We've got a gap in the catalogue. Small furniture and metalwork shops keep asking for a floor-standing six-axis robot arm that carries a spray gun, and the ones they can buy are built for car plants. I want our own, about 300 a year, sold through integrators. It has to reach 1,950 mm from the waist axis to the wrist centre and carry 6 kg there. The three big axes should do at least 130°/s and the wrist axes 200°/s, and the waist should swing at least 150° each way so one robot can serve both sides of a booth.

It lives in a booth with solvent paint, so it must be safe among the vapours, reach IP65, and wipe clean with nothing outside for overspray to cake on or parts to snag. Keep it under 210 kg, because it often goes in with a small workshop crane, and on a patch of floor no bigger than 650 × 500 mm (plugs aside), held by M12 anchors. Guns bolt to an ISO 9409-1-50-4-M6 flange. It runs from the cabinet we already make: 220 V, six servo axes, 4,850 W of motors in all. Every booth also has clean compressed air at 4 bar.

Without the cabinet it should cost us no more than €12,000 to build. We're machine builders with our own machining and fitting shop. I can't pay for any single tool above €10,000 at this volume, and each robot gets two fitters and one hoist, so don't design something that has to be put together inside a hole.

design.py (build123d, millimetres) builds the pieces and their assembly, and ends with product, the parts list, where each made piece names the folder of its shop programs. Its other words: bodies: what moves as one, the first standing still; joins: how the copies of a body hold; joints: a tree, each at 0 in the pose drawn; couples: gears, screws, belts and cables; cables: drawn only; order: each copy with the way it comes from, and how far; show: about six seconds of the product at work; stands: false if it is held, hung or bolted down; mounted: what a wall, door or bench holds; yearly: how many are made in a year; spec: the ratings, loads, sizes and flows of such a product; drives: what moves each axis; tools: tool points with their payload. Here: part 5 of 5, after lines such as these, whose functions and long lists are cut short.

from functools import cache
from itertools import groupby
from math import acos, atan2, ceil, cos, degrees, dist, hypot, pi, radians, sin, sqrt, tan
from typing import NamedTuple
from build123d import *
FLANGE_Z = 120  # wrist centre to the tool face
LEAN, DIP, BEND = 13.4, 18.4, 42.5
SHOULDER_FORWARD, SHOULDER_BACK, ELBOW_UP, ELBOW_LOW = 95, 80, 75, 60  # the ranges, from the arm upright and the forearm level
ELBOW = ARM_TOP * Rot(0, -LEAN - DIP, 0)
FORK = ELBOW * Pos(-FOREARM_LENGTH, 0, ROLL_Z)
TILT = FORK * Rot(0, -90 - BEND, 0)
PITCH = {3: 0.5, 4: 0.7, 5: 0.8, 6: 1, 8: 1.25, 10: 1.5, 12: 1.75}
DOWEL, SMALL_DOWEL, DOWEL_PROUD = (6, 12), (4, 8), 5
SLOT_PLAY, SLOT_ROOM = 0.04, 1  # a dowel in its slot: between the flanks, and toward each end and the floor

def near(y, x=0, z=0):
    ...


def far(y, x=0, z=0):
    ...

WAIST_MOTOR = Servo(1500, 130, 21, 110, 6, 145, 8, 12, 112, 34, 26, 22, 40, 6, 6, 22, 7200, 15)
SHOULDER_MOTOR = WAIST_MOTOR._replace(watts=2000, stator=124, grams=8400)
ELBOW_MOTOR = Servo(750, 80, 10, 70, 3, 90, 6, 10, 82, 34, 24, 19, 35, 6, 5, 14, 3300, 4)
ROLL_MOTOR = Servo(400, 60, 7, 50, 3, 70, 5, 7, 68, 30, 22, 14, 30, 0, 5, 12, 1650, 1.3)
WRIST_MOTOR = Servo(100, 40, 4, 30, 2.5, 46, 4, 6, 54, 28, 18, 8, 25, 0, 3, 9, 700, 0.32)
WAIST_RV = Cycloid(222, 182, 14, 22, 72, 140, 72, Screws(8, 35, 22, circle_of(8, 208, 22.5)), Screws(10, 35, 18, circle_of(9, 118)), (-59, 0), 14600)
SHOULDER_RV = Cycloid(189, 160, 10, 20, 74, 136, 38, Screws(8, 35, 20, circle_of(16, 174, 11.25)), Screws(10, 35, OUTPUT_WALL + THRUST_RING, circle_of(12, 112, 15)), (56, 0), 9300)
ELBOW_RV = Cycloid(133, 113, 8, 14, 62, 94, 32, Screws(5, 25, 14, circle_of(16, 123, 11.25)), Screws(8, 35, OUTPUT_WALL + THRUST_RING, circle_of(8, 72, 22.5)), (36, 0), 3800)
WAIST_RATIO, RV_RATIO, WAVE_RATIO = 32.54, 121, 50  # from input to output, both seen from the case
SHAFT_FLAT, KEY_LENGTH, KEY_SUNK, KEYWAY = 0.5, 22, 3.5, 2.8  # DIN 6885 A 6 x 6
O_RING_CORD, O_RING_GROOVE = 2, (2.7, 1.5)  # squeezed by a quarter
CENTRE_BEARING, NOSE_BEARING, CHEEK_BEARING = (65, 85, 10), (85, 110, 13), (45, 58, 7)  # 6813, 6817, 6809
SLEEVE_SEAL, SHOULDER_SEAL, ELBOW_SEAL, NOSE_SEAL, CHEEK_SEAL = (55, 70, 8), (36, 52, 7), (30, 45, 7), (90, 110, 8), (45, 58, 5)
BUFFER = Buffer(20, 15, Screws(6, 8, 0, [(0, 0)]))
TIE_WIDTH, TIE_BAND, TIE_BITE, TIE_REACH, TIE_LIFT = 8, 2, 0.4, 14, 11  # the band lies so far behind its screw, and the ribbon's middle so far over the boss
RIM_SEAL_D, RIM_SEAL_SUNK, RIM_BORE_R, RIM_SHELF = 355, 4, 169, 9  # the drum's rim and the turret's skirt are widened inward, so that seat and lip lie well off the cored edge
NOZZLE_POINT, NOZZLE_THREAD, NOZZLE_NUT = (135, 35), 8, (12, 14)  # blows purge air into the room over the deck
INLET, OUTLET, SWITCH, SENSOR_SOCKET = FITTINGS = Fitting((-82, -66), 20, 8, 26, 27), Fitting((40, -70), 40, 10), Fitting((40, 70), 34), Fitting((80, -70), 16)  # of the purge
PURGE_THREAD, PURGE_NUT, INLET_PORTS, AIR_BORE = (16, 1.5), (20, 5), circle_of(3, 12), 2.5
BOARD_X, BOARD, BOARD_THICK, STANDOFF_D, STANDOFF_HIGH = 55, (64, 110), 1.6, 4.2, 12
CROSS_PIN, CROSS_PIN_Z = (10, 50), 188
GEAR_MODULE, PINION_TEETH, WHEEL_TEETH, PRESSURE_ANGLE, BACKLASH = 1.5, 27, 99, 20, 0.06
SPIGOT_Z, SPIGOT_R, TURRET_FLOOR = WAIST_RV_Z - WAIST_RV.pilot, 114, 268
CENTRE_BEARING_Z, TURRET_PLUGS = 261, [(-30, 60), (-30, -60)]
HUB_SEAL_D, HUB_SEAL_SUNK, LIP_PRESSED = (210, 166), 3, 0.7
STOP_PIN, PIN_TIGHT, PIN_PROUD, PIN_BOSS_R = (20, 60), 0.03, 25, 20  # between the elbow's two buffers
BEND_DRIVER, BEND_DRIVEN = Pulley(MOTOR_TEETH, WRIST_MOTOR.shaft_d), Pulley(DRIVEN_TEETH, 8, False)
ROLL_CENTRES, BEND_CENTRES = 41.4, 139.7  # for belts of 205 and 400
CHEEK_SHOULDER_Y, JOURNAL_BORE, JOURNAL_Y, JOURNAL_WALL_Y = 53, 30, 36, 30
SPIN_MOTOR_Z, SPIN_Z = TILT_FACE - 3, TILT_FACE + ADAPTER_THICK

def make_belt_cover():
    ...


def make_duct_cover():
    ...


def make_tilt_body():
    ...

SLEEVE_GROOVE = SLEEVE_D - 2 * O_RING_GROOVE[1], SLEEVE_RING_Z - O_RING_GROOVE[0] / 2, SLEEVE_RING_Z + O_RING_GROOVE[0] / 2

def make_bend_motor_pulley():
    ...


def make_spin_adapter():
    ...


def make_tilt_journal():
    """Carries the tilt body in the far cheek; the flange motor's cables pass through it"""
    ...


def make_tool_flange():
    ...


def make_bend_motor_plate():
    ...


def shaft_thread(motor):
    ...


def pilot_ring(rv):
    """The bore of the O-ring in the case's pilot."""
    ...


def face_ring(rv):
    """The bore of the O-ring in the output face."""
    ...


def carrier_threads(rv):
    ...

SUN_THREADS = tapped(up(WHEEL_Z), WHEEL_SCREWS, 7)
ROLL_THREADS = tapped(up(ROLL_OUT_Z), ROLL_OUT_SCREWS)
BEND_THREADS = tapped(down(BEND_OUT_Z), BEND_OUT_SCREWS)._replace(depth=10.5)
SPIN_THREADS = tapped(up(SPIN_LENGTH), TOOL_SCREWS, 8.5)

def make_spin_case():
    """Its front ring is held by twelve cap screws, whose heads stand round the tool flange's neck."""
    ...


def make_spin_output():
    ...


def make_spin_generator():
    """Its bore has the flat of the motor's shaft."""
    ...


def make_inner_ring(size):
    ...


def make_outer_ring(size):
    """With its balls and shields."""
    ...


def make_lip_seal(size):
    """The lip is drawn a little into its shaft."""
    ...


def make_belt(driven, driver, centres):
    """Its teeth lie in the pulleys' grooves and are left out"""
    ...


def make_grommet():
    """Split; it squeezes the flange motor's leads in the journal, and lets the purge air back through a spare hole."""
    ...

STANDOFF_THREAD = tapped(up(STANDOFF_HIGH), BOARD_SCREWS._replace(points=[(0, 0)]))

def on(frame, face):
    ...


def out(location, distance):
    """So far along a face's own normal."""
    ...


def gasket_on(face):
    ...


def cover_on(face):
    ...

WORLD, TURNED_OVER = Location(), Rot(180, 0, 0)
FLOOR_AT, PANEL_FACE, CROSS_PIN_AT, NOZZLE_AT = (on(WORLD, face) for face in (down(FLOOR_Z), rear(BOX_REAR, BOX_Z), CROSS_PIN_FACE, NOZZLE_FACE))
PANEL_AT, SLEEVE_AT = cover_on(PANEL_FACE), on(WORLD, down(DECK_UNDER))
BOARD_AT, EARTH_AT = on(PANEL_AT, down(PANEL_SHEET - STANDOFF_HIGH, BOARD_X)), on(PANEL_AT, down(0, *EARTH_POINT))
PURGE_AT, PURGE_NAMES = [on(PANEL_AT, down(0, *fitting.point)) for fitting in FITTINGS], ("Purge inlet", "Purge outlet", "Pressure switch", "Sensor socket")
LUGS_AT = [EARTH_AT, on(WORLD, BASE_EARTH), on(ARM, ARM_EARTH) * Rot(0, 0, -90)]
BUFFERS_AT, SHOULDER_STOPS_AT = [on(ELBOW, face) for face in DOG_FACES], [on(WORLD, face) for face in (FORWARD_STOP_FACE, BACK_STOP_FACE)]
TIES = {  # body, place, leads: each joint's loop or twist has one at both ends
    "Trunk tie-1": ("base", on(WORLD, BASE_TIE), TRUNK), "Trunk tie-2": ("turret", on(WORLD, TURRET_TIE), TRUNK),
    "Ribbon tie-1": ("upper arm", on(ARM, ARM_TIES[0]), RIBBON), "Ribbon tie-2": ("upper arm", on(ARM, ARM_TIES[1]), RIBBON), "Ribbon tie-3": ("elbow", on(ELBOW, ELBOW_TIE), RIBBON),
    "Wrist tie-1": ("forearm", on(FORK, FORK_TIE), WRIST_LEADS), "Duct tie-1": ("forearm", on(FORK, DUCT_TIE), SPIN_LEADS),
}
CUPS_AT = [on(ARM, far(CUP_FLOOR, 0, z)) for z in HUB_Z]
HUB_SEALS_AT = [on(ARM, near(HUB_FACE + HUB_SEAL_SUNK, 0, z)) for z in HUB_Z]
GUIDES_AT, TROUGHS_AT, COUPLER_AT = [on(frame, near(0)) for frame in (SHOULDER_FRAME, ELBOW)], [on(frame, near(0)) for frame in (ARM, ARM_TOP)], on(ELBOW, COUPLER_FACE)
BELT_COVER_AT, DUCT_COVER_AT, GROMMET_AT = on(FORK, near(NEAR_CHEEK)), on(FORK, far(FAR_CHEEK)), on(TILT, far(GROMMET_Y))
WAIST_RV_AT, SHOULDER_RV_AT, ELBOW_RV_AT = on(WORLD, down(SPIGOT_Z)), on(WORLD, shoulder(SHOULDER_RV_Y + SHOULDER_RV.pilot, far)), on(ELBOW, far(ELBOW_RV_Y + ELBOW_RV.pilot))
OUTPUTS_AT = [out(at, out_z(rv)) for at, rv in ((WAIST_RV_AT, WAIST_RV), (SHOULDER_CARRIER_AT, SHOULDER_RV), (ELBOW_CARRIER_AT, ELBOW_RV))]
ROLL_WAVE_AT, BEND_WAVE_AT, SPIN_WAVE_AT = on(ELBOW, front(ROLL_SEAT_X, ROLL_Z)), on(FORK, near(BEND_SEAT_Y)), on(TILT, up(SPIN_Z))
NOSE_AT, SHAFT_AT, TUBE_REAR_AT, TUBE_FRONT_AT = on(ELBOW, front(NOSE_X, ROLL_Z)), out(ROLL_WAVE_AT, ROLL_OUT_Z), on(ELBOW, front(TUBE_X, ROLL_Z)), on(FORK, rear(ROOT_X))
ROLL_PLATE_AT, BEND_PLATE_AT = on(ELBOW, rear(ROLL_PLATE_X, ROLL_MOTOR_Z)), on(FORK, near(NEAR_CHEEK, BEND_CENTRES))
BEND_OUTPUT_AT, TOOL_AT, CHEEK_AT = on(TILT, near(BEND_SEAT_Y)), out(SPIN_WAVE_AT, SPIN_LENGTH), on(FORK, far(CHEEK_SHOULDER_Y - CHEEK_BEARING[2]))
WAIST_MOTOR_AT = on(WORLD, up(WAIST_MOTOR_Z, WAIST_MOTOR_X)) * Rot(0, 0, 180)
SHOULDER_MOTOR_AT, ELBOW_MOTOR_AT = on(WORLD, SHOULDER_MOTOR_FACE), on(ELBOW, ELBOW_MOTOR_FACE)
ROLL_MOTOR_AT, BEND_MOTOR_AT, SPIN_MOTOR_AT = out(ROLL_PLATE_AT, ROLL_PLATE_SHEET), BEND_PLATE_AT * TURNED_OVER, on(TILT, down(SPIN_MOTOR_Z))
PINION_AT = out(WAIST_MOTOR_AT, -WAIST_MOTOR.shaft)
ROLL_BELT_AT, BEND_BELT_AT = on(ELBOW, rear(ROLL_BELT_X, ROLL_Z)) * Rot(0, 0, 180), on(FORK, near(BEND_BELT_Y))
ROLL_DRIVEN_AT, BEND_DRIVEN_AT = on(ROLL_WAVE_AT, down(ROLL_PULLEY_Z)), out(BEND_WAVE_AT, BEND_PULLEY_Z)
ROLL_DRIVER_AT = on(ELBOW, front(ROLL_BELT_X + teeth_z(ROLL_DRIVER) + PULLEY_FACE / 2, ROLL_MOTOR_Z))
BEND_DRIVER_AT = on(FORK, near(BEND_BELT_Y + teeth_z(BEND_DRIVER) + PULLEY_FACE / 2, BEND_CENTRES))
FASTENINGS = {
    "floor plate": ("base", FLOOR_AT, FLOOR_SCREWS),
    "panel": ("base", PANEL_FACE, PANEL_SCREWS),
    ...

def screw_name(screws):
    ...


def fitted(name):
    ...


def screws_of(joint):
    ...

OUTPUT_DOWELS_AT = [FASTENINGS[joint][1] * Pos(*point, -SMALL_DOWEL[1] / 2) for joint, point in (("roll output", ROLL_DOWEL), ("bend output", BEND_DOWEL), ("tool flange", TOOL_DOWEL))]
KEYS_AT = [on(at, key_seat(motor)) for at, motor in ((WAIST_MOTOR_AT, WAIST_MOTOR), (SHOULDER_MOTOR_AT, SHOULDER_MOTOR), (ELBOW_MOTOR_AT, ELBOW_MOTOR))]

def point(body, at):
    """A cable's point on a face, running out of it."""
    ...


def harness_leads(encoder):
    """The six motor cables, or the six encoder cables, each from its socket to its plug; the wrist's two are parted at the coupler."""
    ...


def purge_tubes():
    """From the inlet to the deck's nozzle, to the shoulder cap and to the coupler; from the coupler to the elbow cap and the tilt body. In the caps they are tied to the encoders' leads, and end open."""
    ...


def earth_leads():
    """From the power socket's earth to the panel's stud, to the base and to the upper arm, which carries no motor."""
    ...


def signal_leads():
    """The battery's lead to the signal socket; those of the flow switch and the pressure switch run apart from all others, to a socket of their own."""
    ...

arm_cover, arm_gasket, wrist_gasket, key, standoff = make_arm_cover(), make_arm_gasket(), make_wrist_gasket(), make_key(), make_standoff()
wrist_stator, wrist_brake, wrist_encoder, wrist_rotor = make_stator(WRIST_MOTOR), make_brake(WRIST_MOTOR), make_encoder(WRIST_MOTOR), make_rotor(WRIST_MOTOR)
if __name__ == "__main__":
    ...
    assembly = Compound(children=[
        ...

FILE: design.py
        BEND_BELT_AT * make_belt(BEND_DRIVEN, BEND_DRIVER, BEND_CENTRES),  # Bend belt-1
        BEND_DRIVER_AT * make_bend_motor_pulley(),  # Bend motor pulley-1
        BEND_PLATE_AT * make_bend_motor_plate(),  # Bend motor plate-1
        *[at * wrist_stator for at in (BEND_MOTOR_AT, SPIN_MOTOR_AT)],  # Wrist motor
        *[at * wrist_brake for at in (BEND_MOTOR_AT, SPIN_MOTOR_AT)],  # Wrist brake
        *[at * wrist_encoder for at in (BEND_MOTOR_AT, SPIN_MOTOR_AT)],  # Wrist encoder
        *[at * wrist_rotor for at in (BEND_MOTOR_AT, SPIN_MOTOR_AT)],  # Wrist rotor
        CHEEK_AT * make_inner_ring(CHEEK_BEARING),  # Cheek bearing inner-1
        CHEEK_AT * make_outer_ring(CHEEK_BEARING),  # Cheek bearing outer-1
        CHEEK_AT * TURNED_OVER * make_lip_seal(CHEEK_SEAL),  # Cheek seal-1
        *[gasket_on(at) * wrist_gasket for at in (BELT_COVER_AT, DUCT_COVER_AT)],  # Wrist gasket
        cover_on(BELT_COVER_AT) * make_belt_cover(),  # Belt cover-1
        cover_on(DUCT_COVER_AT) * make_duct_cover(),  # Duct cover-1
        TILT * make_tilt_body(),  # Tilt body-1
        on(TILT, far(JOURNAL_Y)) * make_tilt_journal(),  # Tilt journal-1
        GROMMET_AT * make_grommet(),  # Journal grommet-1
        out(TILT, SPIN_MOTOR_Z) * make_spin_adapter(),  # Spin adapter-1
        SPIN_WAVE_AT * make_spin_case(),  # Spin reducer case-1

        SPIN_WAVE_AT * make_spin_output(),  # Spin reducer output-1
        SPIN_WAVE_AT * make_spin_generator(),  # Spin wave generator-1
        TOOL_AT * make_tool_flange(),  # Tool flange-1

        *[at * screw for at, screw in fitted("Button screw M3x6")],  # Button screw M3x6
        *[at * screw for at, screw in fitted("Button screw M3x8")],  # Button screw M3x8
        *[at * screw for at, screw in fitted("Button screw M4x10")],  # Button screw M4x10
        *[at * screw for at, screw in fitted("Button screw M4x12")],  # Button screw M4x12
        *[at * screw for at, screw in fitted("Button screw M5x10")],  # Button screw M5x10
        *[at * screw for at, screw in fitted("Button screw M5x12")],  # Button screw M5x12
        *[at * screw for at, screw in fitted("Cap screw M3x10")],  # Cap screw M3x10
        *[at * screw for at, screw in fitted("Cap screw M3x25")],  # Cap screw M3x25
        *[at * screw for at, screw in fitted("Cap screw M4x10")],  # Cap screw M4x10
        *[at * screw for at, screw in fitted("Cap screw M4x12")],  # Cap screw M4x12
        *[at * screw for at, screw in fitted("Cap screw M4x16")],  # Cap screw M4x16
        *[at * screw for at, screw in fitted("Cap screw M4x25")],  # Cap screw M4x25
        *[at * screw for at, screw in fitted("Cap screw M4x30")],  # Cap screw M4x30
        *[at * screw for at, screw in fitted("Cap screw M4x45")],  # Cap screw M4x45
        *[at * screw for at, screw in fitted("Cap screw M5x10")],  # Cap screw M5x10
        *[at * screw for at, screw in fitted("Cap screw M5x12")],  # Cap screw M5x12
        *[at * screw for at, screw in fitted("Cap screw M5x16")],  # Cap screw M5x16
        *[at * screw for at, screw in fitted("Cap screw M5x25")],  # Cap screw M5x25
        *[at * screw for at, screw in fitted("Cap screw M5x45")],  # Cap screw M5x45
        *[at * screw for at, screw in fitted("Cap screw M6x20")],  # Cap screw M6x20
        *[at * screw for at, screw in fitted("Cap screw M6x50")],  # Cap screw M6x50
        *[at * screw for at, screw in fitted("Cap screw M8x20")],  # Cap screw M8x20
        *[at * screw for at, screw in fitted("Cap screw M8x35")],  # Cap screw M8x35
        *[at * screw for at, screw in fitted("Cap screw M10x35")],  # Cap screw M10x35
        *[at * screw for at, screw in fitted("Grease plug M8x8")],  # Grease plug M8x8
        *[at * screw for at, screw in fitted("Grease plug M12x12")],  # Grease plug M12x12
        *[at * screw for at, screw in fitted("Painted screw M4x25")],  # Painted screw M4x25
        *[at * screw for at, screw in fitted("Painted screw M5x16")],  # Painted screw M5x16
        *[at * screw for at, screw in fitted("Painted screw M6x16")],  # Painted screw M6x16
        *[at * screw for at, screw in fitted("Set screw M4x6")],  # Set screw M4x6
        *[at * screw for at, screw in fitted("Set screw M6x20")],  # Set screw M6x20
    ])

GREEN, STEEL, BLACK_STEEL = "#65c929 paint", "steel", "blackened steel"
IRON, CAST_ALU, ALU, SHEET_ALU, ACETAL, NYLON, FKM, TPU = "ductile iron", "aluminium A356", "aluminium 6061-T6", "aluminium 5052-H32", "acetal (POM)", "PA6", "rubber FKM", "TPU"
C45, GEAR_STEEL, MILD, S355 = "steel C45", "case-hardening steel 16MnCr5", "mild steel S235", "structural steel S355"


def made(material, finish, *names):
    return {name: {"folder": name.lower().replace(" ", "_"), "material": material, "finish": finish} for name in names}


def threads(holes):
    size, depth = holes.thread
    return [{"male": False, "d": size, "pitch": PITCH[size], "from": list(at.position), "to": list(out(at, -depth).position)} for at in holes.places()]


def bought(what, grams, finish, material="steel", holes=None):
    return {"bought": what, "grams": round(grams, 1), "finish": finish, "material": material, **({"threads": threads(holes)} if holes else {})}


def servo(name, motor):
    what = f"AC servo motor 220 V {motor.watts} W 3000 rpm, {motor.frame} frame, {motor.shaft_d} mm shaft with seal, thermal protector, 24 V brake of {motor.holds} N m and 17-bit absolute encoder"
    return {f"{name} motor": bought(what, 0.64 * motor.grams, "black paint"), f"{name} brake": bought(what, 0.17 * motor.grams, "dark grey paint"),
            f"{name} encoder": bought(what, 0.04 * motor.grams, "#c0281e plastic", "PBT-GF30"), f"{name} rotor": bought(what, 0.15 * motor.grams, STEEL, holes=shaft_thread(motor))}


def o_ring(bore):
    return {"bought": f"ORING {bore:g}x{O_RING_CORD}", "material": FKM}


def cycloid(name, rv, what, input_name, input_grams, input_holes=None):
    return {f"{name} reducer case": bought(what, 0.45 * (rv.grams - input_grams), BLACK_STEEL), input_name: bought(what, input_grams, STEEL, holes=input_holes),
            f"{name} reducer carrier": bought(what, 0.55 * (rv.grams - input_grams), STEEL, holes=carrier_threads(rv)),
            f"{name} pilot ring": o_ring(pilot_ring(rv)), f"{name} face ring": o_ring(face_ring(rv))}


def strain_wave(name, what, grams, holes, finish=BLACK_STEEL):
    what = f"strain wave reducer {what}, {WAVE_RATIO}:1, sealed, with crossed roller bearing"
    return {f"{name} reducer case": bought(what, 0.45 * grams, finish), f"{name} reducer output": bought(what, 0.37 * grams, STEEL, holes=holes), f"{name} wave generator": bought(what, 0.18 * grams, STEEL)}


def bearing(name, number, size, grams):
    what = "ball bearing {}-2RS C3 {} x {} x {}".format(number, *size)
    return {f"{name} bearing inner": bought(what, 0.3 * grams, STEEL), f"{name} bearing outer": bought(what, 0.7 * grams, STEEL)}


def lip_seal(size, grams, lip=""):
    return bought("FKM radial shaft seal {} x {} x {}".format(*size) + lip, grams, "black rubber", FKM)


PTFE_LIP = ", its lip faced with PTFE"  # where paint and thinner reach it


def face_seal(d, grams):
    return bought(f"FKM axial face seal {d} in a steel case{PTFE_LIP}", grams, "black rubber", FKM)


def with_thread(piece, male, d, pitch, end):
    return {**piece, "threads": [{"male": male, "d": d, "pitch": pitch, "from": [0, 0, 0], "to": [0, 0, end]}]}


def buffer_piece(buffer, grams):
    stud = buffer.stud
    what = f"polyurethane buffer {buffer.d} x {buffer.high}, 95 Shore A, with steel plate and stud M{stud.size} x {stud.length}"
    return with_thread(bought(what, grams, "black rubber", TPU), True, stud.size, PITCH[stud.size], -stud.length)


def purge_fitting(fitting, what, grams, finish="chrome"):
    return with_thread(bought(f"{what}, bulkhead thread M16 x 1.5 with its seal", grams, finish, "brass C360"), True, *PURGE_THREAD, -fitting.stub)


def socket_piece(poles, grams):
    return bought(f"flanged flameproof receptacle Ex db IIB T4, IP66 with its O-ring, keyed, for a plug with threaded ring and locking screw, {poles}, two of them late pilot contacts", grams, "grey paint", ALU)


def tie_piece(bundle, grams):
    return bought(f"cable tie {TIE_WIDTH} wide on a screw saddle M5, with a rubber sleeve for a bundle of {bundle}", grams, "black plastic", "PA6")


def screw_piece(screws):
    size = f"M{screws.size}x{screws.length}"
    standard = {"Button screw": "ISO7380", "Set screw": "ISO4026", "Grease plug": "ISO4026"}.get(screws.kind, "ISO4762")
    return {"bought": f"{standard} {size}", "finish": GREEN if screws.kind == "Painted screw" else BLACK_STEEL}


def copies(*names):
    """Names without a number mean the first copy."""
    return [name if name[-1].isdigit() else f"{name}-1" for name in names]


def body(name, *names):
    return {name: copies(*names) + [tie for tie in TIES if TIES[tie][0] == name] + [screw for joint, (owner, _, _) in FASTENINGS.items() if owner == name for screw in screws_of(joint)]}


def motor_parts(name, number=1, rotor=True):
    return [f"{name} {part}-{number}" for part in ("motor", "brake", "encoder", "rotor")[: 3 + rotor]]


def hinge(name, parent, child, at, span=None):
    _, position, axis = point(child, at)
    return {"name": name, "type": "hinge", "on": parent, "moves": child, "at": position, "axis": axis, **({"range": [round(v, 1) for v in span]} if span else {})}


def couple(follows, drive, follower, driver, **how):
    return {"follows": follows, "drive": drive, "between": copies(follower, driver), **how}


def drive(joint, name, number, rated, peak, speed):
    return {"joint": joint, "by": [f"{name} motor-{number}", f"{name} rotor-{number}"], "rated": rated, "peak": peak, "speed": speed, "brake": True}


def put(names, face=None, travel=60, sense=1):
    """One step: from the side that a face looks to, or with sense -1 from behind it."""
    names = [names] if isinstance(names, str) else names
    step = {"put": [name if name[0] == "@" else copies(name)[0] for name in names]}
    return {**step, "from": [sense * v for v in point("", face)[2]], "travel": travel} if face else step


def screw_in(joint, travel=60):
    return put(screws_of(joint), FASTENINGS[joint][1], travel)


def thread_in(names, frame, *moves):
    """A step with several straight moves, from its place outward."""
    return {"put": names, "path": [[round(v, 2) for v in (frame * Pos(move)).position - frame.position] for move in moves]}


def round_the_tube(joint):
    """A ring of screws comes in beside the tube, half from above and half from below."""
    names, face = screws_of(joint), FASTENINGS[joint][1]
    return [thread_in(half, face, (0, 0, 40), (side * 150, 0, 0)) for half, side in ((names[:3] + names[9:], 1), (names[3:9], -1))]


def shut(cover, gasket, *joints, travel=60):
    face = FASTENINGS[joints[0]][1]
    return [put(gasket, face, travel), put(cover, face, travel), *(screw_in(joint) for joint in joints)]


def group(name, first, *steps):
    return {"group": name, "steps": [put(first), *steps]}


def stretched(name):
    """An O-ring is stretched over its seat; a belt, which is endless, is slipped slack over its pulley's flange"""
    return {"put": copies(name), "in_place": "opened"}


def reducer_group(name, k, others=(), *steps):
    return group(f"{name} reducer".lower(), [f"{name} reducer case", f"{name} reducer carrier", *others], stretched(f"{name} pilot ring"),
                 put(f"{name} face ring", OUTPUTS_AT[k], 20), put(f"Dowel-{k + 1}", OUTPUTS_AT[k], 20), *steps)


def motor_group(name, k, *steps):
    return group(f"{name} motor".lower(), motor_parts(name), put(f"Key-{k + 1}", KEYS_AT[k], 80), *steps)


def geared_motor(name, k, at):
    """The reducer's input gear goes on the motor at the bench."""
    return motor_group(name, k, put(f"{name} input gear", at, sense=-1), screw_in(f"{name} input".lower()))


def tied(name, travel=60):
    return [put(name, TIES[name][1], travel), screw_in(name, travel)]


def earthed(k, joint, travel=60):
    return [put(f"Earth lug-{k + 1}", LUGS_AT[k], travel), put(f"Earth washer-{k + 1}", LUGS_AT[k], travel), screw_in(joint, travel)]


ELBOW_DOWN = LEAN + DIP

product = {
    "name": "Six-axis spray painting robot",
    "yearly": 300,
    "pieces": {
        **made(IRON, GREEN, "Base", "Turret"),
        **made(CAST_ALU, GREEN, "Turret lid", "Shoulder cap", "Upper arm", "Elbow housing", "Elbow cap", "Rear cover", "Wrist fork", "Belt cover", "Duct cover", "Tilt body"),
        **made(ALU, GREEN, "Nose ring", "Rear flange", "Forearm tube", "Front flange", "Spin adapter"),
        **made(ALU, "aluminium", "Roll pulley", "Roll motor pulley", "Bend pulley", "Bend motor pulley"),
        **made(SHEET_ALU, GREEN, "Hub cover", "Arm cover"),
        **made(MILD, GREEN, "Floor plate", "Connector panel", "Waist stop", "Shoulder stop"),
        **made(MILD, "zinc steel", "Roll motor plate", "Bend motor plate"),
        **made(TPU, "#4fa81e plastic", "Waist buffer"),
        **made(S355, BLACK_STEEL, "Shoulder thrust ring", "Elbow thrust ring"),
        **made(C45, GREEN, "Roll shaft"),
        **made(C45, STEEL, "Waist sleeve", "Tilt journal"),
        **made(C45, BLACK_STEEL, "Tool flange"),
        **made(GEAR_STEEL, STEEL, "Centre gear", "Waist pinion"),
        **made(ACETAL, "white plastic", "Roll sleeve"),
        **made(NYLON, "white plastic", "Shoulder guide", "Harness guide", "Shoulder trough", "Elbow trough"),
        **made(FKM, "#4fa81e plastic", *(f"{name} gasket" for name in ("Floor", "Panel", "Lid", "Shoulder", "Hub", "Arm", "Elbow", "Rear", "Wrist"))),
        **made("FR4", "green plastic", "Battery board"),
        **servo("Waist", WAIST_MOTOR), **servo("Shoulder", SHOULDER_MOTOR), **servo("Elbow", ELBOW_MOTOR), **servo("Roll", ROLL_MOTOR), **servo("Wrist", WRIST_MOTOR),
        **cycloid("Waist", WAIST_RV, f"hollow cycloidal reducer size 50, {WAIST_RATIO}:1, 490 N m, with input sun", "Waist reducer sun", 1300, SUN_THREADS),
        **cycloid("Shoulder", SHOULDER_RV, f"cycloidal reducer size 80, {RV_RATIO}:1, 784 N m", "Shoulder input gear", 280),
        **cycloid("Elbow", ELBOW_RV, f"cycloidal reducer size 25, {RV_RATIO}:1, 245 N m", "Elbow input gear", 160),
        **strain_wave("Roll", "size 25 hollow", 2100, ROLL_THREADS),
        **strain_wave("Bend", "size 17 with input shaft", 600, BEND_THREADS),
        **strain_wave("Spin", "size 17 for a motor shaft", 680, SPIN_THREADS, GREEN),
        **bearing("Centre", 6813, CENTRE_BEARING, 130), **bearing("Nose", 6817, NOSE_BEARING, 270), **bearing("Cheek", 6809, CHEEK_BEARING, 40),
        "Sleeve seal": lip_seal(SLEEVE_SEAL, 16), "Shoulder oil seal": lip_seal(SHOULDER_SEAL, 11), "Elbow oil seal": lip_seal(ELBOW_SEAL, 9),
        "Nose seal": lip_seal(NOSE_SEAL, 36, PTFE_LIP), "Cheek seal": lip_seal(CHEEK_SEAL, 6, PTFE_LIP),
        "Shoulder hub seal": face_seal(HUB_SEAL_D[0], 55), "Elbow hub seal": face_seal(HUB_SEAL_D[1], 45), "Rim seal": face_seal(RIM_SEAL_D, 60),
        "Sleeve ring": o_ring(SLEEVE_GROOVE[0]), "Waist motor ring": o_ring(WAIST_MOTOR.pilot_d),
        "Roll belt": bought("timing belt HTD 205-5M-9", 7, "black rubber", "rubber CR"),
        "Bend belt": bought("timing belt HTD 400-5M-9", 14, "black rubber", "rubber CR"),
        "Power socket": socket_piece("earth and 40 poles 500 V 16 A", 260),
        "Signal socket": socket_piece("shield and 37 poles 60 V 5 A", 160),
        "Sensor socket": purge_fitting(SENSOR_SOCKET, "blue Ex i socket, IP67, keyed, 4 poles with potted leads", 30, "blue paint"),
        "Purge inlet": purge_fitting(INLET, "air manifold for 10 mm tube, with three push-in ports for 4 mm tube, two of them with 0.8 mm jets", 90),
        "Purge outlet": purge_fitting(OUTLET, "purge relief valve 3 mbar, with spark arrestor and flow switch 80 l/min", 85),
        "Pressure switch": purge_fitting(SWITCH, "differential pressure switch 0.5 mbar, a plain contact for an Ex i circuit", 60),
        "Deck nozzle": with_thread(bought(f"push-in air union for 4 mm tube, thread M{NOZZLE_THREAD}", 12, "chrome", "brass C360"), True, NOZZLE_THREAD, PITCH[NOZZLE_THREAD], -NOZZLE_THREAD),
        "Purge nut": with_thread(bought("lock nut M16 x 1.5", 6, "chrome", "brass C360"), False, *PURGE_THREAD, PURGE_NUT[1]),
        "Trunk tie": tie_piece("26 x 22", 5), "Ribbon tie": tie_piece("26 x 11", 4), "Wrist tie": tie_piece("14 x 10", 3), "Duct tie": tie_piece("5 x 14", 3),
        "Journal grommet": bought(f"split cable grommet {JOURNAL_BORE} with four holes", 7, "black rubber", "rubber NBR"),
        "Wrist coupler": bought("flanged modular coupler with cable clamps and a keyed 9 mm plug for each lead, 24 poles 400 V 5 A and one air contact with a tee", 30, "black plastic", "PBT-GF30"),
        "Stop pin": bought("hardened dowel pin DIN 6325 {} x {}".format(*STOP_PIN), 148, STEEL),
        "Cross pin": bought("hardened pull dowel DIN 7979 D {} x {}".format(*CROSS_PIN), 28, STEEL),
        "Buffer": buffer_piece(BUFFER, 12),
        "Earth lug": bought("tinned ring terminal M5 for 2.5 mm2", 2, "zinc steel", "copper"),
        "Earth washer": bought("serrated lock washer DIN 6798 A 5.3", 0.3, "zinc steel"),
        "Earth nut": {"bought": "ISO4032 M5"},
        "Standoff": bought(f"blind self-clinching standoff M3 x {STANDOFF_HIGH}", 1, "zinc steel", holes=STANDOFF_THREAD),
        "Dowel": {"bought": "ISO2338 {}x{}".format(*DOWEL)},
        "Tube dowel": {"bought": "ISO2338 {}x{}".format(*SMALL_DOWEL)},
        "Output dowel": bought("hardened diamond locating pin {0} x {1}, shank {0} m6, head {2}".format(*SMALL_DOWEL, SMALL_DOWEL[0] - SLOT_PLAY), 0.6, STEEL),
        "Key": bought(f"parallel key DIN 6885 A 6 x 6 x {KEY_LENGTH}", 6, STEEL),
        **{screw_name(screws): screw_piece(screws) for _, _, screws in FASTENINGS.values()},
    },
    "bodies": {
        **body("base", "Base", "Waist reducer carrier", "Waist face ring", "Waist sleeve", "Sleeve ring", "Rim seal"),
        **body("turret", "Turret", "Waist reducer case", "Waist pilot ring", "Centre bearing outer", "Sleeve seal", "Waist motor ring", *motor_parts("Waist", rotor=False), "Lid gasket", "Turret lid", "Shoulder stop-1", "Shoulder stop-2",
               "Shoulder reducer case", "Shoulder pilot ring", "Shoulder oil seal", *motor_parts("Shoulder", rotor=False), "Shoulder gasket", "Shoulder cap", "Shoulder guide"),
        **body("centre gear", "Waist reducer sun", "Centre gear", "Centre bearing inner"),
        **body("waist rotor", "Waist rotor", "Key-1", "Waist pinion"),
        **body("shoulder rotor", "Shoulder rotor", "Key-2", "Shoulder input gear"),
        **body("upper arm", "Upper arm", "Shoulder reducer carrier", "Shoulder face ring", "Dowel-2", "Elbow reducer carrier", "Elbow face ring", "Dowel-3", "Shoulder hub seal", "Elbow hub seal",
               "Stop pin", "Shoulder trough", "Elbow trough", "Shoulder thrust ring", "Elbow thrust ring", "Earth lug-3", "Earth washer-3", "Hub gasket", "Hub cover",
               *(f"Arm {part}-{k}" for part in ("gasket", "cover") for k in (1, 2, 3))),
        **body("elbow", "Elbow housing", "Elbow reducer case", "Elbow pilot ring", "Elbow oil seal", *motor_parts("Elbow", rotor=False), "Elbow gasket", "Elbow cap", "Buffer-1", "Buffer-2", "Harness guide", "Wrist coupler",
               "Roll reducer case", "Roll belt", "Roll motor plate", *motor_parts("Roll", rotor=False), "Rear gasket", "Rear cover", "Nose ring", "Nose bearing outer", "Nose seal"),
        **body("elbow rotor", "Elbow rotor", "Key-3", "Elbow input gear"),
        **body("roll rotor", "Roll rotor", "Roll motor pulley"),
        **body("roll input", "Roll wave generator", "Roll pulley"),
        **body("forearm", "Roll reducer output", "Output dowel-1", "Roll shaft", "Nose bearing inner", "Roll sleeve", "Tube dowel-1", "Rear flange", "Forearm tube", "Front flange", "Tube dowel-2", "Wrist fork", "Bend reducer case",
               "Bend belt", "Bend motor plate", *motor_parts("Wrist", rotor=False), "Cheek bearing outer", "Cheek seal", "Wrist gasket-1", "Wrist gasket-2", "Belt cover", "Duct cover"),
        **body("bend rotor", "Wrist rotor-1", "Bend motor pulley"),
        **body("bend input", "Bend wave generator", "Bend pulley"),
        **body("tilt", "Tilt body", "Bend reducer output", "Output dowel-2", "Tilt journal", "Journal grommet", "Cheek bearing inner", "Spin adapter", *motor_parts("Wrist", 2, False), "Spin reducer case"),
        **body("spin rotor", "Wrist rotor-2", "Spin wave generator"),
        **body("flange", "Spin reducer output", "Output dowel-3", "Tool flange"),
    },
    "joins": [
        *([*copies(a, b), "weld"] for a, b in (("Rear flange", "Forearm tube"), ("Front flange", "Forearm tube"))),
        *([*copies(a, b), "press"] for a, b in (
            ("Centre bearing inner", "Waist reducer sun"), ("Centre bearing outer", "Turret"), ("Sleeve seal", "Turret"), ("Shoulder oil seal", "Turret"), ("Shoulder hub seal", "Upper arm"),
            ("Elbow hub seal", "Upper arm"), ("Elbow oil seal", "Elbow housing"), ("Nose seal", "Nose ring"), ("Nose bearing inner", "Roll shaft"),
            ("Rim seal", "Base"), ("Stop pin", "Upper arm"), ("Cheek bearing outer", "Wrist fork"), ("Cheek seal", "Wrist fork"), ("Journal grommet", "Tilt journal"),
            ("Cross pin", "Base"), ("Waist buffer", "Base"), ("Output dowel-1", "Roll shaft"), ("Output dowel-2", "Tilt body"), ("Output dowel-3", "Tool flange"),
            ("Dowel-1", "Waist reducer carrier"), ("Dowel-2", "Shoulder reducer carrier"), ("Dowel-3", "Elbow reducer carrier"), ("Tube dowel-1", "Roll shaft"), ("Tube dowel-2", "Wrist fork"),
            *((f"Standoff-{k}", "Connector panel") for k in range(1, 5)))),
    ],
    "joints": [
        hinge("waist", "base", "turret", Pos(0, 0, SPIGOT_Z), (-175, 175)),
        hinge("shoulder", "turret", "upper arm", SHOULDER_RV_AT * TURNED_OVER, (LEAN - SHOULDER_BACK, LEAN + SHOULDER_FORWARD)),
        hinge("elbow", "upper arm", "elbow", ELBOW_RV_AT, (ELBOW_DOWN - ELBOW_LOW, ELBOW_DOWN + ELBOW_UP)),
        hinge("roll", "elbow", "forearm", NOSE_AT, (-200, 200)),
        hinge("bend", "forearm", "tilt", on(FORK, near(0)), (-130 - BEND, 130 - BEND)),
        hinge("spin", "tilt", "flange", TOOL_AT, (-360, 360)),
        hinge("centre gear", "turret", "centre gear", Pos(0, 0, CENTRE_BEARING_Z)),
        hinge("waist rotor", "turret", "waist rotor", WAIST_MOTOR_AT),
        hinge("shoulder rotor", "turret", "shoulder rotor", SHOULDER_MOTOR_AT),
        hinge("elbow rotor", "elbow", "elbow rotor", ELBOW_MOTOR_AT),
        hinge("roll input", "elbow", "roll input", ROLL_WAVE_AT),
        hinge("roll rotor", "elbow", "roll rotor", ROLL_MOTOR_AT * TURNED_OVER),
        hinge("bend input", "forearm", "bend input", BEND_WAVE_AT),
        hinge("bend rotor", "forearm", "bend rotor", BEND_PLATE_AT),
        hinge("spin rotor", "tilt", "spin rotor", SPIN_MOTOR_AT * TURNED_OVER),
    ],
    "couples": [
        couple("centre gear", "waist", "Waist reducer sun", "Waist reducer carrier", ratio=-WAIST_RATIO, unit=True),
        couple("waist rotor", "centre gear", "Waist pinion", "Centre gear", ratio=-WHEEL_TEETH / PINION_TEETH),
        couple("shoulder rotor", "shoulder", "Shoulder input gear", "Shoulder reducer carrier", ratio=RV_RATIO, unit=True),
        couple("elbow rotor", "elbow", "Elbow input gear", "Elbow reducer carrier", ratio=RV_RATIO, unit=True),
        couple("roll input", "roll", "Roll wave generator", "Roll reducer output", ratio=-WAVE_RATIO, unit=True),
        couple("roll rotor", "roll input", "Roll motor pulley", "Roll pulley", belt="Roll belt-1"),
        couple("bend input", "bend", "Bend wave generator", "Bend reducer output", ratio=-WAVE_RATIO, unit=True),
        couple("bend rotor", "bend input", "Bend motor pulley", "Bend pulley", belt="Bend belt-1"),
        couple("spin rotor", "spin", "Spin wave generator", "Spin reducer output", ratio=-WAVE_RATIO, unit=True),
    ],
    # Rated: the motor's torque through the gearing at 70 to 85 %, or the reducer's rating where that is less.
    # At full speed the motors run at 2940 to 3080 rpm; the small ones are good for 5000.
    # The motors have no fans: their heat goes through their flanges into the castings.
    "drives": [
        drive("waist", "Waist", 1, 455, 1225, 148), drive("shoulder", "Shoulder", 1, 655, 1960, 148), drive("elbow", "Elbow", 1, 230, 612, 148),
        drive("roll", "Roll", 1, 51, 127, 222), drive("bend", "Wrist", 1, 18.5, 44, 222), drive("spin", "Wrist", 2, 12, 34, 360),
    ],
    "tools": [{"on": "Tool flange-1", "at": point("flange", out(TILT, FLANGE_Z))[1], "payload_kg": 6}],
    # The cabinet stands outside the booth and is left out; its three cables and its air tube go to the panel.
    # Rails, of which the first four come from the cabinet:
    #   310 V DC bus from 220 V three-phase, 5 kVA: six servo drivers, each U, V, W and earth through the power socket.
    #   24 V, 5 A: six brake outputs, each a pair in its motor's cable; without current the brakes hold.
    #   5 V, 1.5 A: six encoder inputs, each with supply, serial pair and battery pair through the signal socket.
    #   8 V, 10 mA, intrinsically safe: two inputs of the purge controller, for the pressure switch and the outlet's flow switch, each a cable 3, through the sensor socket alone.
    #   4.5 V, 1 mA, from the battery board: its lead joins the six battery pairs at the signal socket.
    # Driver 1, waist: 8 A, 24 A peak, cable 8 (4 x 1.5 + 2 x 0.5 mm2).   Driver 2, shoulder: 10 A, 30 A peak, cable 8.
    # Driver 3, elbow: 4 A, 12 A peak, cable 6 (4 x 0.75 + 2 x 0.3).      Driver 4, roll: 2.6 A, 8 A peak, cable 6.
    # Drivers 5 and 6, bend and spin: 1 A, 3 A peak, cable 5 (4 x 0.3 + 2 x 0.2).   Encoders: cable 4.5, three shielded pairs.
    # Each phase of drivers 1 and 2 has two 16 A pins of the power socket. The cabinet holds the breakers and the drivers' current limits.
    # The stop buttons and the booth door open the cabinet's two contactors, which cut the bus and the brakes' rail.
    # The plugs of both flameproof sockets are locked by a screw; their pilot contacts part first, and open the same contactors and the encoder supply.
    # The robot is one pressurised enclosure (Ex p). Clean air at 4 bar comes through up to 25 m of 10 mm tube to the inlet. From there 4 mm tubes blow
    # 24 l/min each over the base's deck and into the shoulder cap, 37 into the elbow cap and 26 into the tilt body, and the air sweeps back through
    # every link to the outlet valve. The purge controller closes bus, brakes and encoder supply only after 5 minutes at over 80 l/min, of the 110
    # that come in, which is over five times the robot's volume; then it holds 3 mbar, and cuts them under 0.5 mbar.
    # Between the ties on both sides of J2 and J3 the leads are sewn flat in a greased, braided sleeve, and roll as one ribbon in guide and trough.
    # The motors' earths meet at the power socket and earth the links that carry them; panel, base and upper arm have a lead each.
    "cables": [*harness_leads(False), *harness_leads(True), *purge_tubes(), *earth_leads(), *signal_leads()],
    "order": [
        reducer_group("Waist", 0, ["Waist reducer sun"], put("Centre gear", WORLD), screw_in("centre gear"), put(["Centre bearing inner", "Centre bearing outer"], WORLD)),
        group("sleeve", "Waist sleeve", stretched("Sleeve ring")),
        group("base", "Base", put("Rim seal", WORLD), put("Waist buffer", WORLD), put("Waist stop", WORLD, 130), put("Cross pin", CROSS_PIN_AT, 140), screw_in("waist drain"), put("Deck nozzle", NOZZLE_AT, 180)),
        # The turret lies upside down in a cradle, and the base is lowered on it; once the sleeve is screwed in, both are turned upright.
        put("Turret"), put("Sleeve seal", WAIST_RV_AT, 80), put("@waist reducer", WAIST_RV_AT, 120), screw_in("waist case"),
        put("@base", WORLD, 150, -1), screw_in("waist output", 200), put("@sleeve", SLEEVE_AT, 300), screw_in("sleeve", 180),
        screw_in("waist grease", 300), put("Shoulder stop-1", SHOULDER_STOPS_AT[0]), screw_in("forward stop"), put("Shoulder stop-2", SHOULDER_STOPS_AT[1]), screw_in("back stop"),
        motor_group("Waist", 0, put("Waist pinion", PINION_AT, sense=-1), screw_in("pinion", 80), put("Waist motor ring", WAIST_MOTOR_AT, sense=-1)),
        put("@waist motor", WAIST_MOTOR_AT, 300), screw_in("waist motor", 260),

        reducer_group("Shoulder", 1),
        put("@shoulder reducer", SHOULDER_RV_AT, 130), screw_in("shoulder case", 120), put("Shoulder guide", SHOULDER_RV_AT), screw_in("shoulder guide", 30),
        put("Shoulder oil seal", SHOULDER_MOTOR_AT, 150), screw_in("shoulder drain", 150),
        geared_motor("Shoulder", 1, SHOULDER_MOTOR_AT),
        put("@shoulder motor", SHOULDER_MOTOR_AT, 300), screw_in("shoulder motor", 220),
        group("upper arm", "Upper arm", put(["Shoulder hub seal", "Elbow hub seal", "Stop pin"], HUB_SEALS_AT[0]),
              put(["Shoulder trough", "Elbow trough"], TROUGHS_AT[0], 140), screw_in("shoulder trough", 140), screw_in("elbow trough", 140)),
        put("@upper arm", OUTPUTS_AT[1]), put("Shoulder thrust ring", CUPS_AT[0], 140), screw_in("shoulder output", 160), screw_in("shoulder grease", 140),

        reducer_group("Elbow", 2),
        geared_motor("Elbow", 2, ELBOW_MOTOR_AT),
        group("roll reducer", ["Roll reducer case", "Roll reducer output", "Roll wave generator"], put("Roll pulley", ROLL_DRIVEN_AT), screw_in("roll pulley")),
        group("nose", "Nose ring", put(["Nose bearing inner", "Nose bearing outer"], NOSE_AT), put("Nose seal", NOSE_AT)),
        group("roll shaft", "Roll shaft", put("Output dowel-1", OUTPUT_DOWELS_AT[0], sense=-1), put("@nose", SHAFT_AT, sense=-1), put("Roll sleeve", SHAFT_AT, 130), screw_in("roll sleeve"), put("Tube dowel-1", SHAFT_AT)),
        group("roll motor", motor_parts("Roll"), put("Roll motor plate", ROLL_MOTOR_AT, sense=-1), screw_in("roll motor", 150), put("Roll motor pulley", ROLL_DRIVER_AT), screw_in("roll motor pulley")),

        group("elbow", "Elbow housing", put("@elbow reducer", ELBOW_RV_AT, 120), screw_in("elbow case", 100), put("Harness guide", ELBOW_RV_AT), screw_in("harness guide"),
              put("Elbow oil seal", ELBOW_MOTOR_AT, 150),
              put("@elbow motor", ELBOW_MOTOR_AT, 220), screw_in("elbow motor", 180), screw_in("elbow drain", 180), put(["Buffer-1", "Buffer-2"], ELBOW, 20),
              put("@roll reducer", ROLL_WAVE_AT, 120), screw_in("roll case", 80), put("@roll shaft", SHAFT_AT, 130), screw_in("roll output", 80), screw_in("nose"),
              stretched("Roll belt"), thread_in(["@roll motor"], ELBOW, (21, 0, 0), (0, 0, 10), (180, 0, 0)), screw_in("roll plate", 180)),
        put("@elbow", OUTPUTS_AT[2], sense=-1), put("Elbow thrust ring", CUPS_AT[1], 140), screw_in("elbow output", 160), screw_in("elbow grease", 140),

        group("tube", "Forearm tube", put("Rear flange", TUBE_REAR_AT, sense=-1), put("Front flange", TUBE_FRONT_AT, sense=-1)),
        put("@tube", TUBE_REAR_AT), *round_the_tube("tube rear"),
        group("bend motor", motor_parts("Wrist"), put("Bend motor plate", BEND_PLATE_AT), screw_in("bend motor", 120), put("Bend motor pulley", BEND_DRIVER_AT), screw_in("bend motor pulley")),
        group("spin drive", motor_parts("Wrist", 2), put("Spin adapter", TILT), screw_in("spin motor", 120),
              put(["Spin reducer case", "Spin reducer output", "Spin wave generator"], TILT), screw_in("spin input")),
        group("tilt body", "Tilt body", put("Output dowel-2", OUTPUT_DOWELS_AT[1], sense=-1)),
        group("tool flange", "Tool flange", put("Output dowel-3", OUTPUT_DOWELS_AT[2], sense=-1)),
        group("wrist", "Wrist fork", put(["Tube dowel-2", "Wrist tie"], TUBE_FRONT_AT), screw_in("Wrist tie-1", 80),
              *(thread_in(copies(*names), FORK, (0, -30, 0), (-130, 0, 0)) for names in (("Cheek bearing inner", "Cheek bearing outer"), ("Cheek seal",))),
              put("@tilt body", TILT, 160), put(["Bend reducer case", "Bend reducer output", "Bend wave generator"], BEND_WAVE_AT), screw_in("bend case"), screw_in("bend output", 120),
              put("Tilt journal", CHEEK_AT), screw_in("journal"), put("Journal grommet", CHEEK_AT), put("@spin drive", TILT, 160), screw_in("spin case"), put("@tool flange", TILT), screw_in("tool flange"),
              put("Bend pulley", BEND_DRIVEN_AT), screw_in("bend pulley"), put("@bend motor", BEND_PLATE_AT, 150), stretched("Bend belt"), screw_in("bend plate")),
        put("@wrist", TUBE_FRONT_AT, sense=-1), *round_the_tube("tube front"),

        # The harness is drawn in from the base, and tied. The flange motor's leads are plugged on before that motor goes into the tilt body.
        *tied("Trunk tie-1", 130), thread_in(["Trunk tie-2"], WORLD, (0, -40, 0), (-20, 0, 8), (0, -250, 0)), screw_in("Trunk tie-2", 290),
        *tied("Ribbon tie-1", 80), *tied("Ribbon tie-2", 80), put("Wrist coupler", COUPLER_AT, 130), screw_in("coupler", 120), *tied("Ribbon tie-3", 90), *tied("Duct tie-1"),
        *earthed(1, "base earth", 130), *earthed(2, "arm earth", 80),
        group("panel", "Connector panel", put([f"Standoff-{k}" for k in range(1, 5)], PANEL_AT, 30), put("Battery board", BOARD_AT), screw_in("board"),
              put(["Power socket", "Signal socket"], PANEL_AT), screw_in("power socket"), screw_in("signal socket"),
              put(PURGE_NAMES, EARTH_AT), put([f"Purge nut-{k}" for k in range(1, 5)], PANEL_AT), *earthed(0, "earth"), put("Earth washer-4", PANEL_AT), put("Earth nut", PANEL_AT)),
        *shut("@panel", "Panel gasket", "panel"),
        *shut("Floor plate", "Floor gasket", "floor plate"),
        *shut("Turret lid", "Lid gasket", "lid"),
        *shut("Shoulder cap", "Shoulder gasket", "shoulder cap", travel=120),
        *shut("Hub cover", "Hub gasket", "hub cover"),
        *shut("Arm cover-1", "Arm gasket-1", "upper cover"),
        *shut("Arm cover-2", "Arm gasket-2", "lower window"),
        *shut("Arm cover-3", "Arm gasket-3", "upper window"),
        *shut("Elbow cap", "Elbow gasket", "elbow cap"),
        *shut("Rear cover", "Rear gasket", "rear cover"),
        *shut("Belt cover", "Wrist gasket-1", "belt cover", "belt cover rear"),
        *shut("Duct cover", "Wrist gasket-2", "duct cover"),
    ],
    "show": [
        {"move": {"waist": -40, "shoulder": 28, "elbow": 36, "roll": 80, "bend": 5, "spin": -80}, "seconds": 1.2},
        {"move": {"waist": 40, "roll": -80, "spin": 80}, "seconds": 1.3},
        {"move": {"shoulder": 42, "elbow": 18, "roll": -120, "bend": -45, "spin": 300}, "seconds": 0.8},
        {"move": {"waist": -40, "roll": 120, "bend": 20, "spin": -120}, "seconds": 1.4},
        {"move": {"waist": 0, "shoulder": 0, "elbow": 0, "roll": 0, "bend": 0, "spin": 0}, "seconds": 1.3},
    ],
    "stands": False,
    "mounted": ["Base-1"],
    "spec": {"grams": 185000, "volts": 220, "watts": 4850, "ip": 65,
             "flows": [{"of": "air", "bar": 0.003, "bore": AIR_BORE, **{end: point("base", out(at, 2 - fitting.stub))[1] for end, at, fitting in zip(("in", "out"), PURGE_AT, FITTINGS)}}]},
}
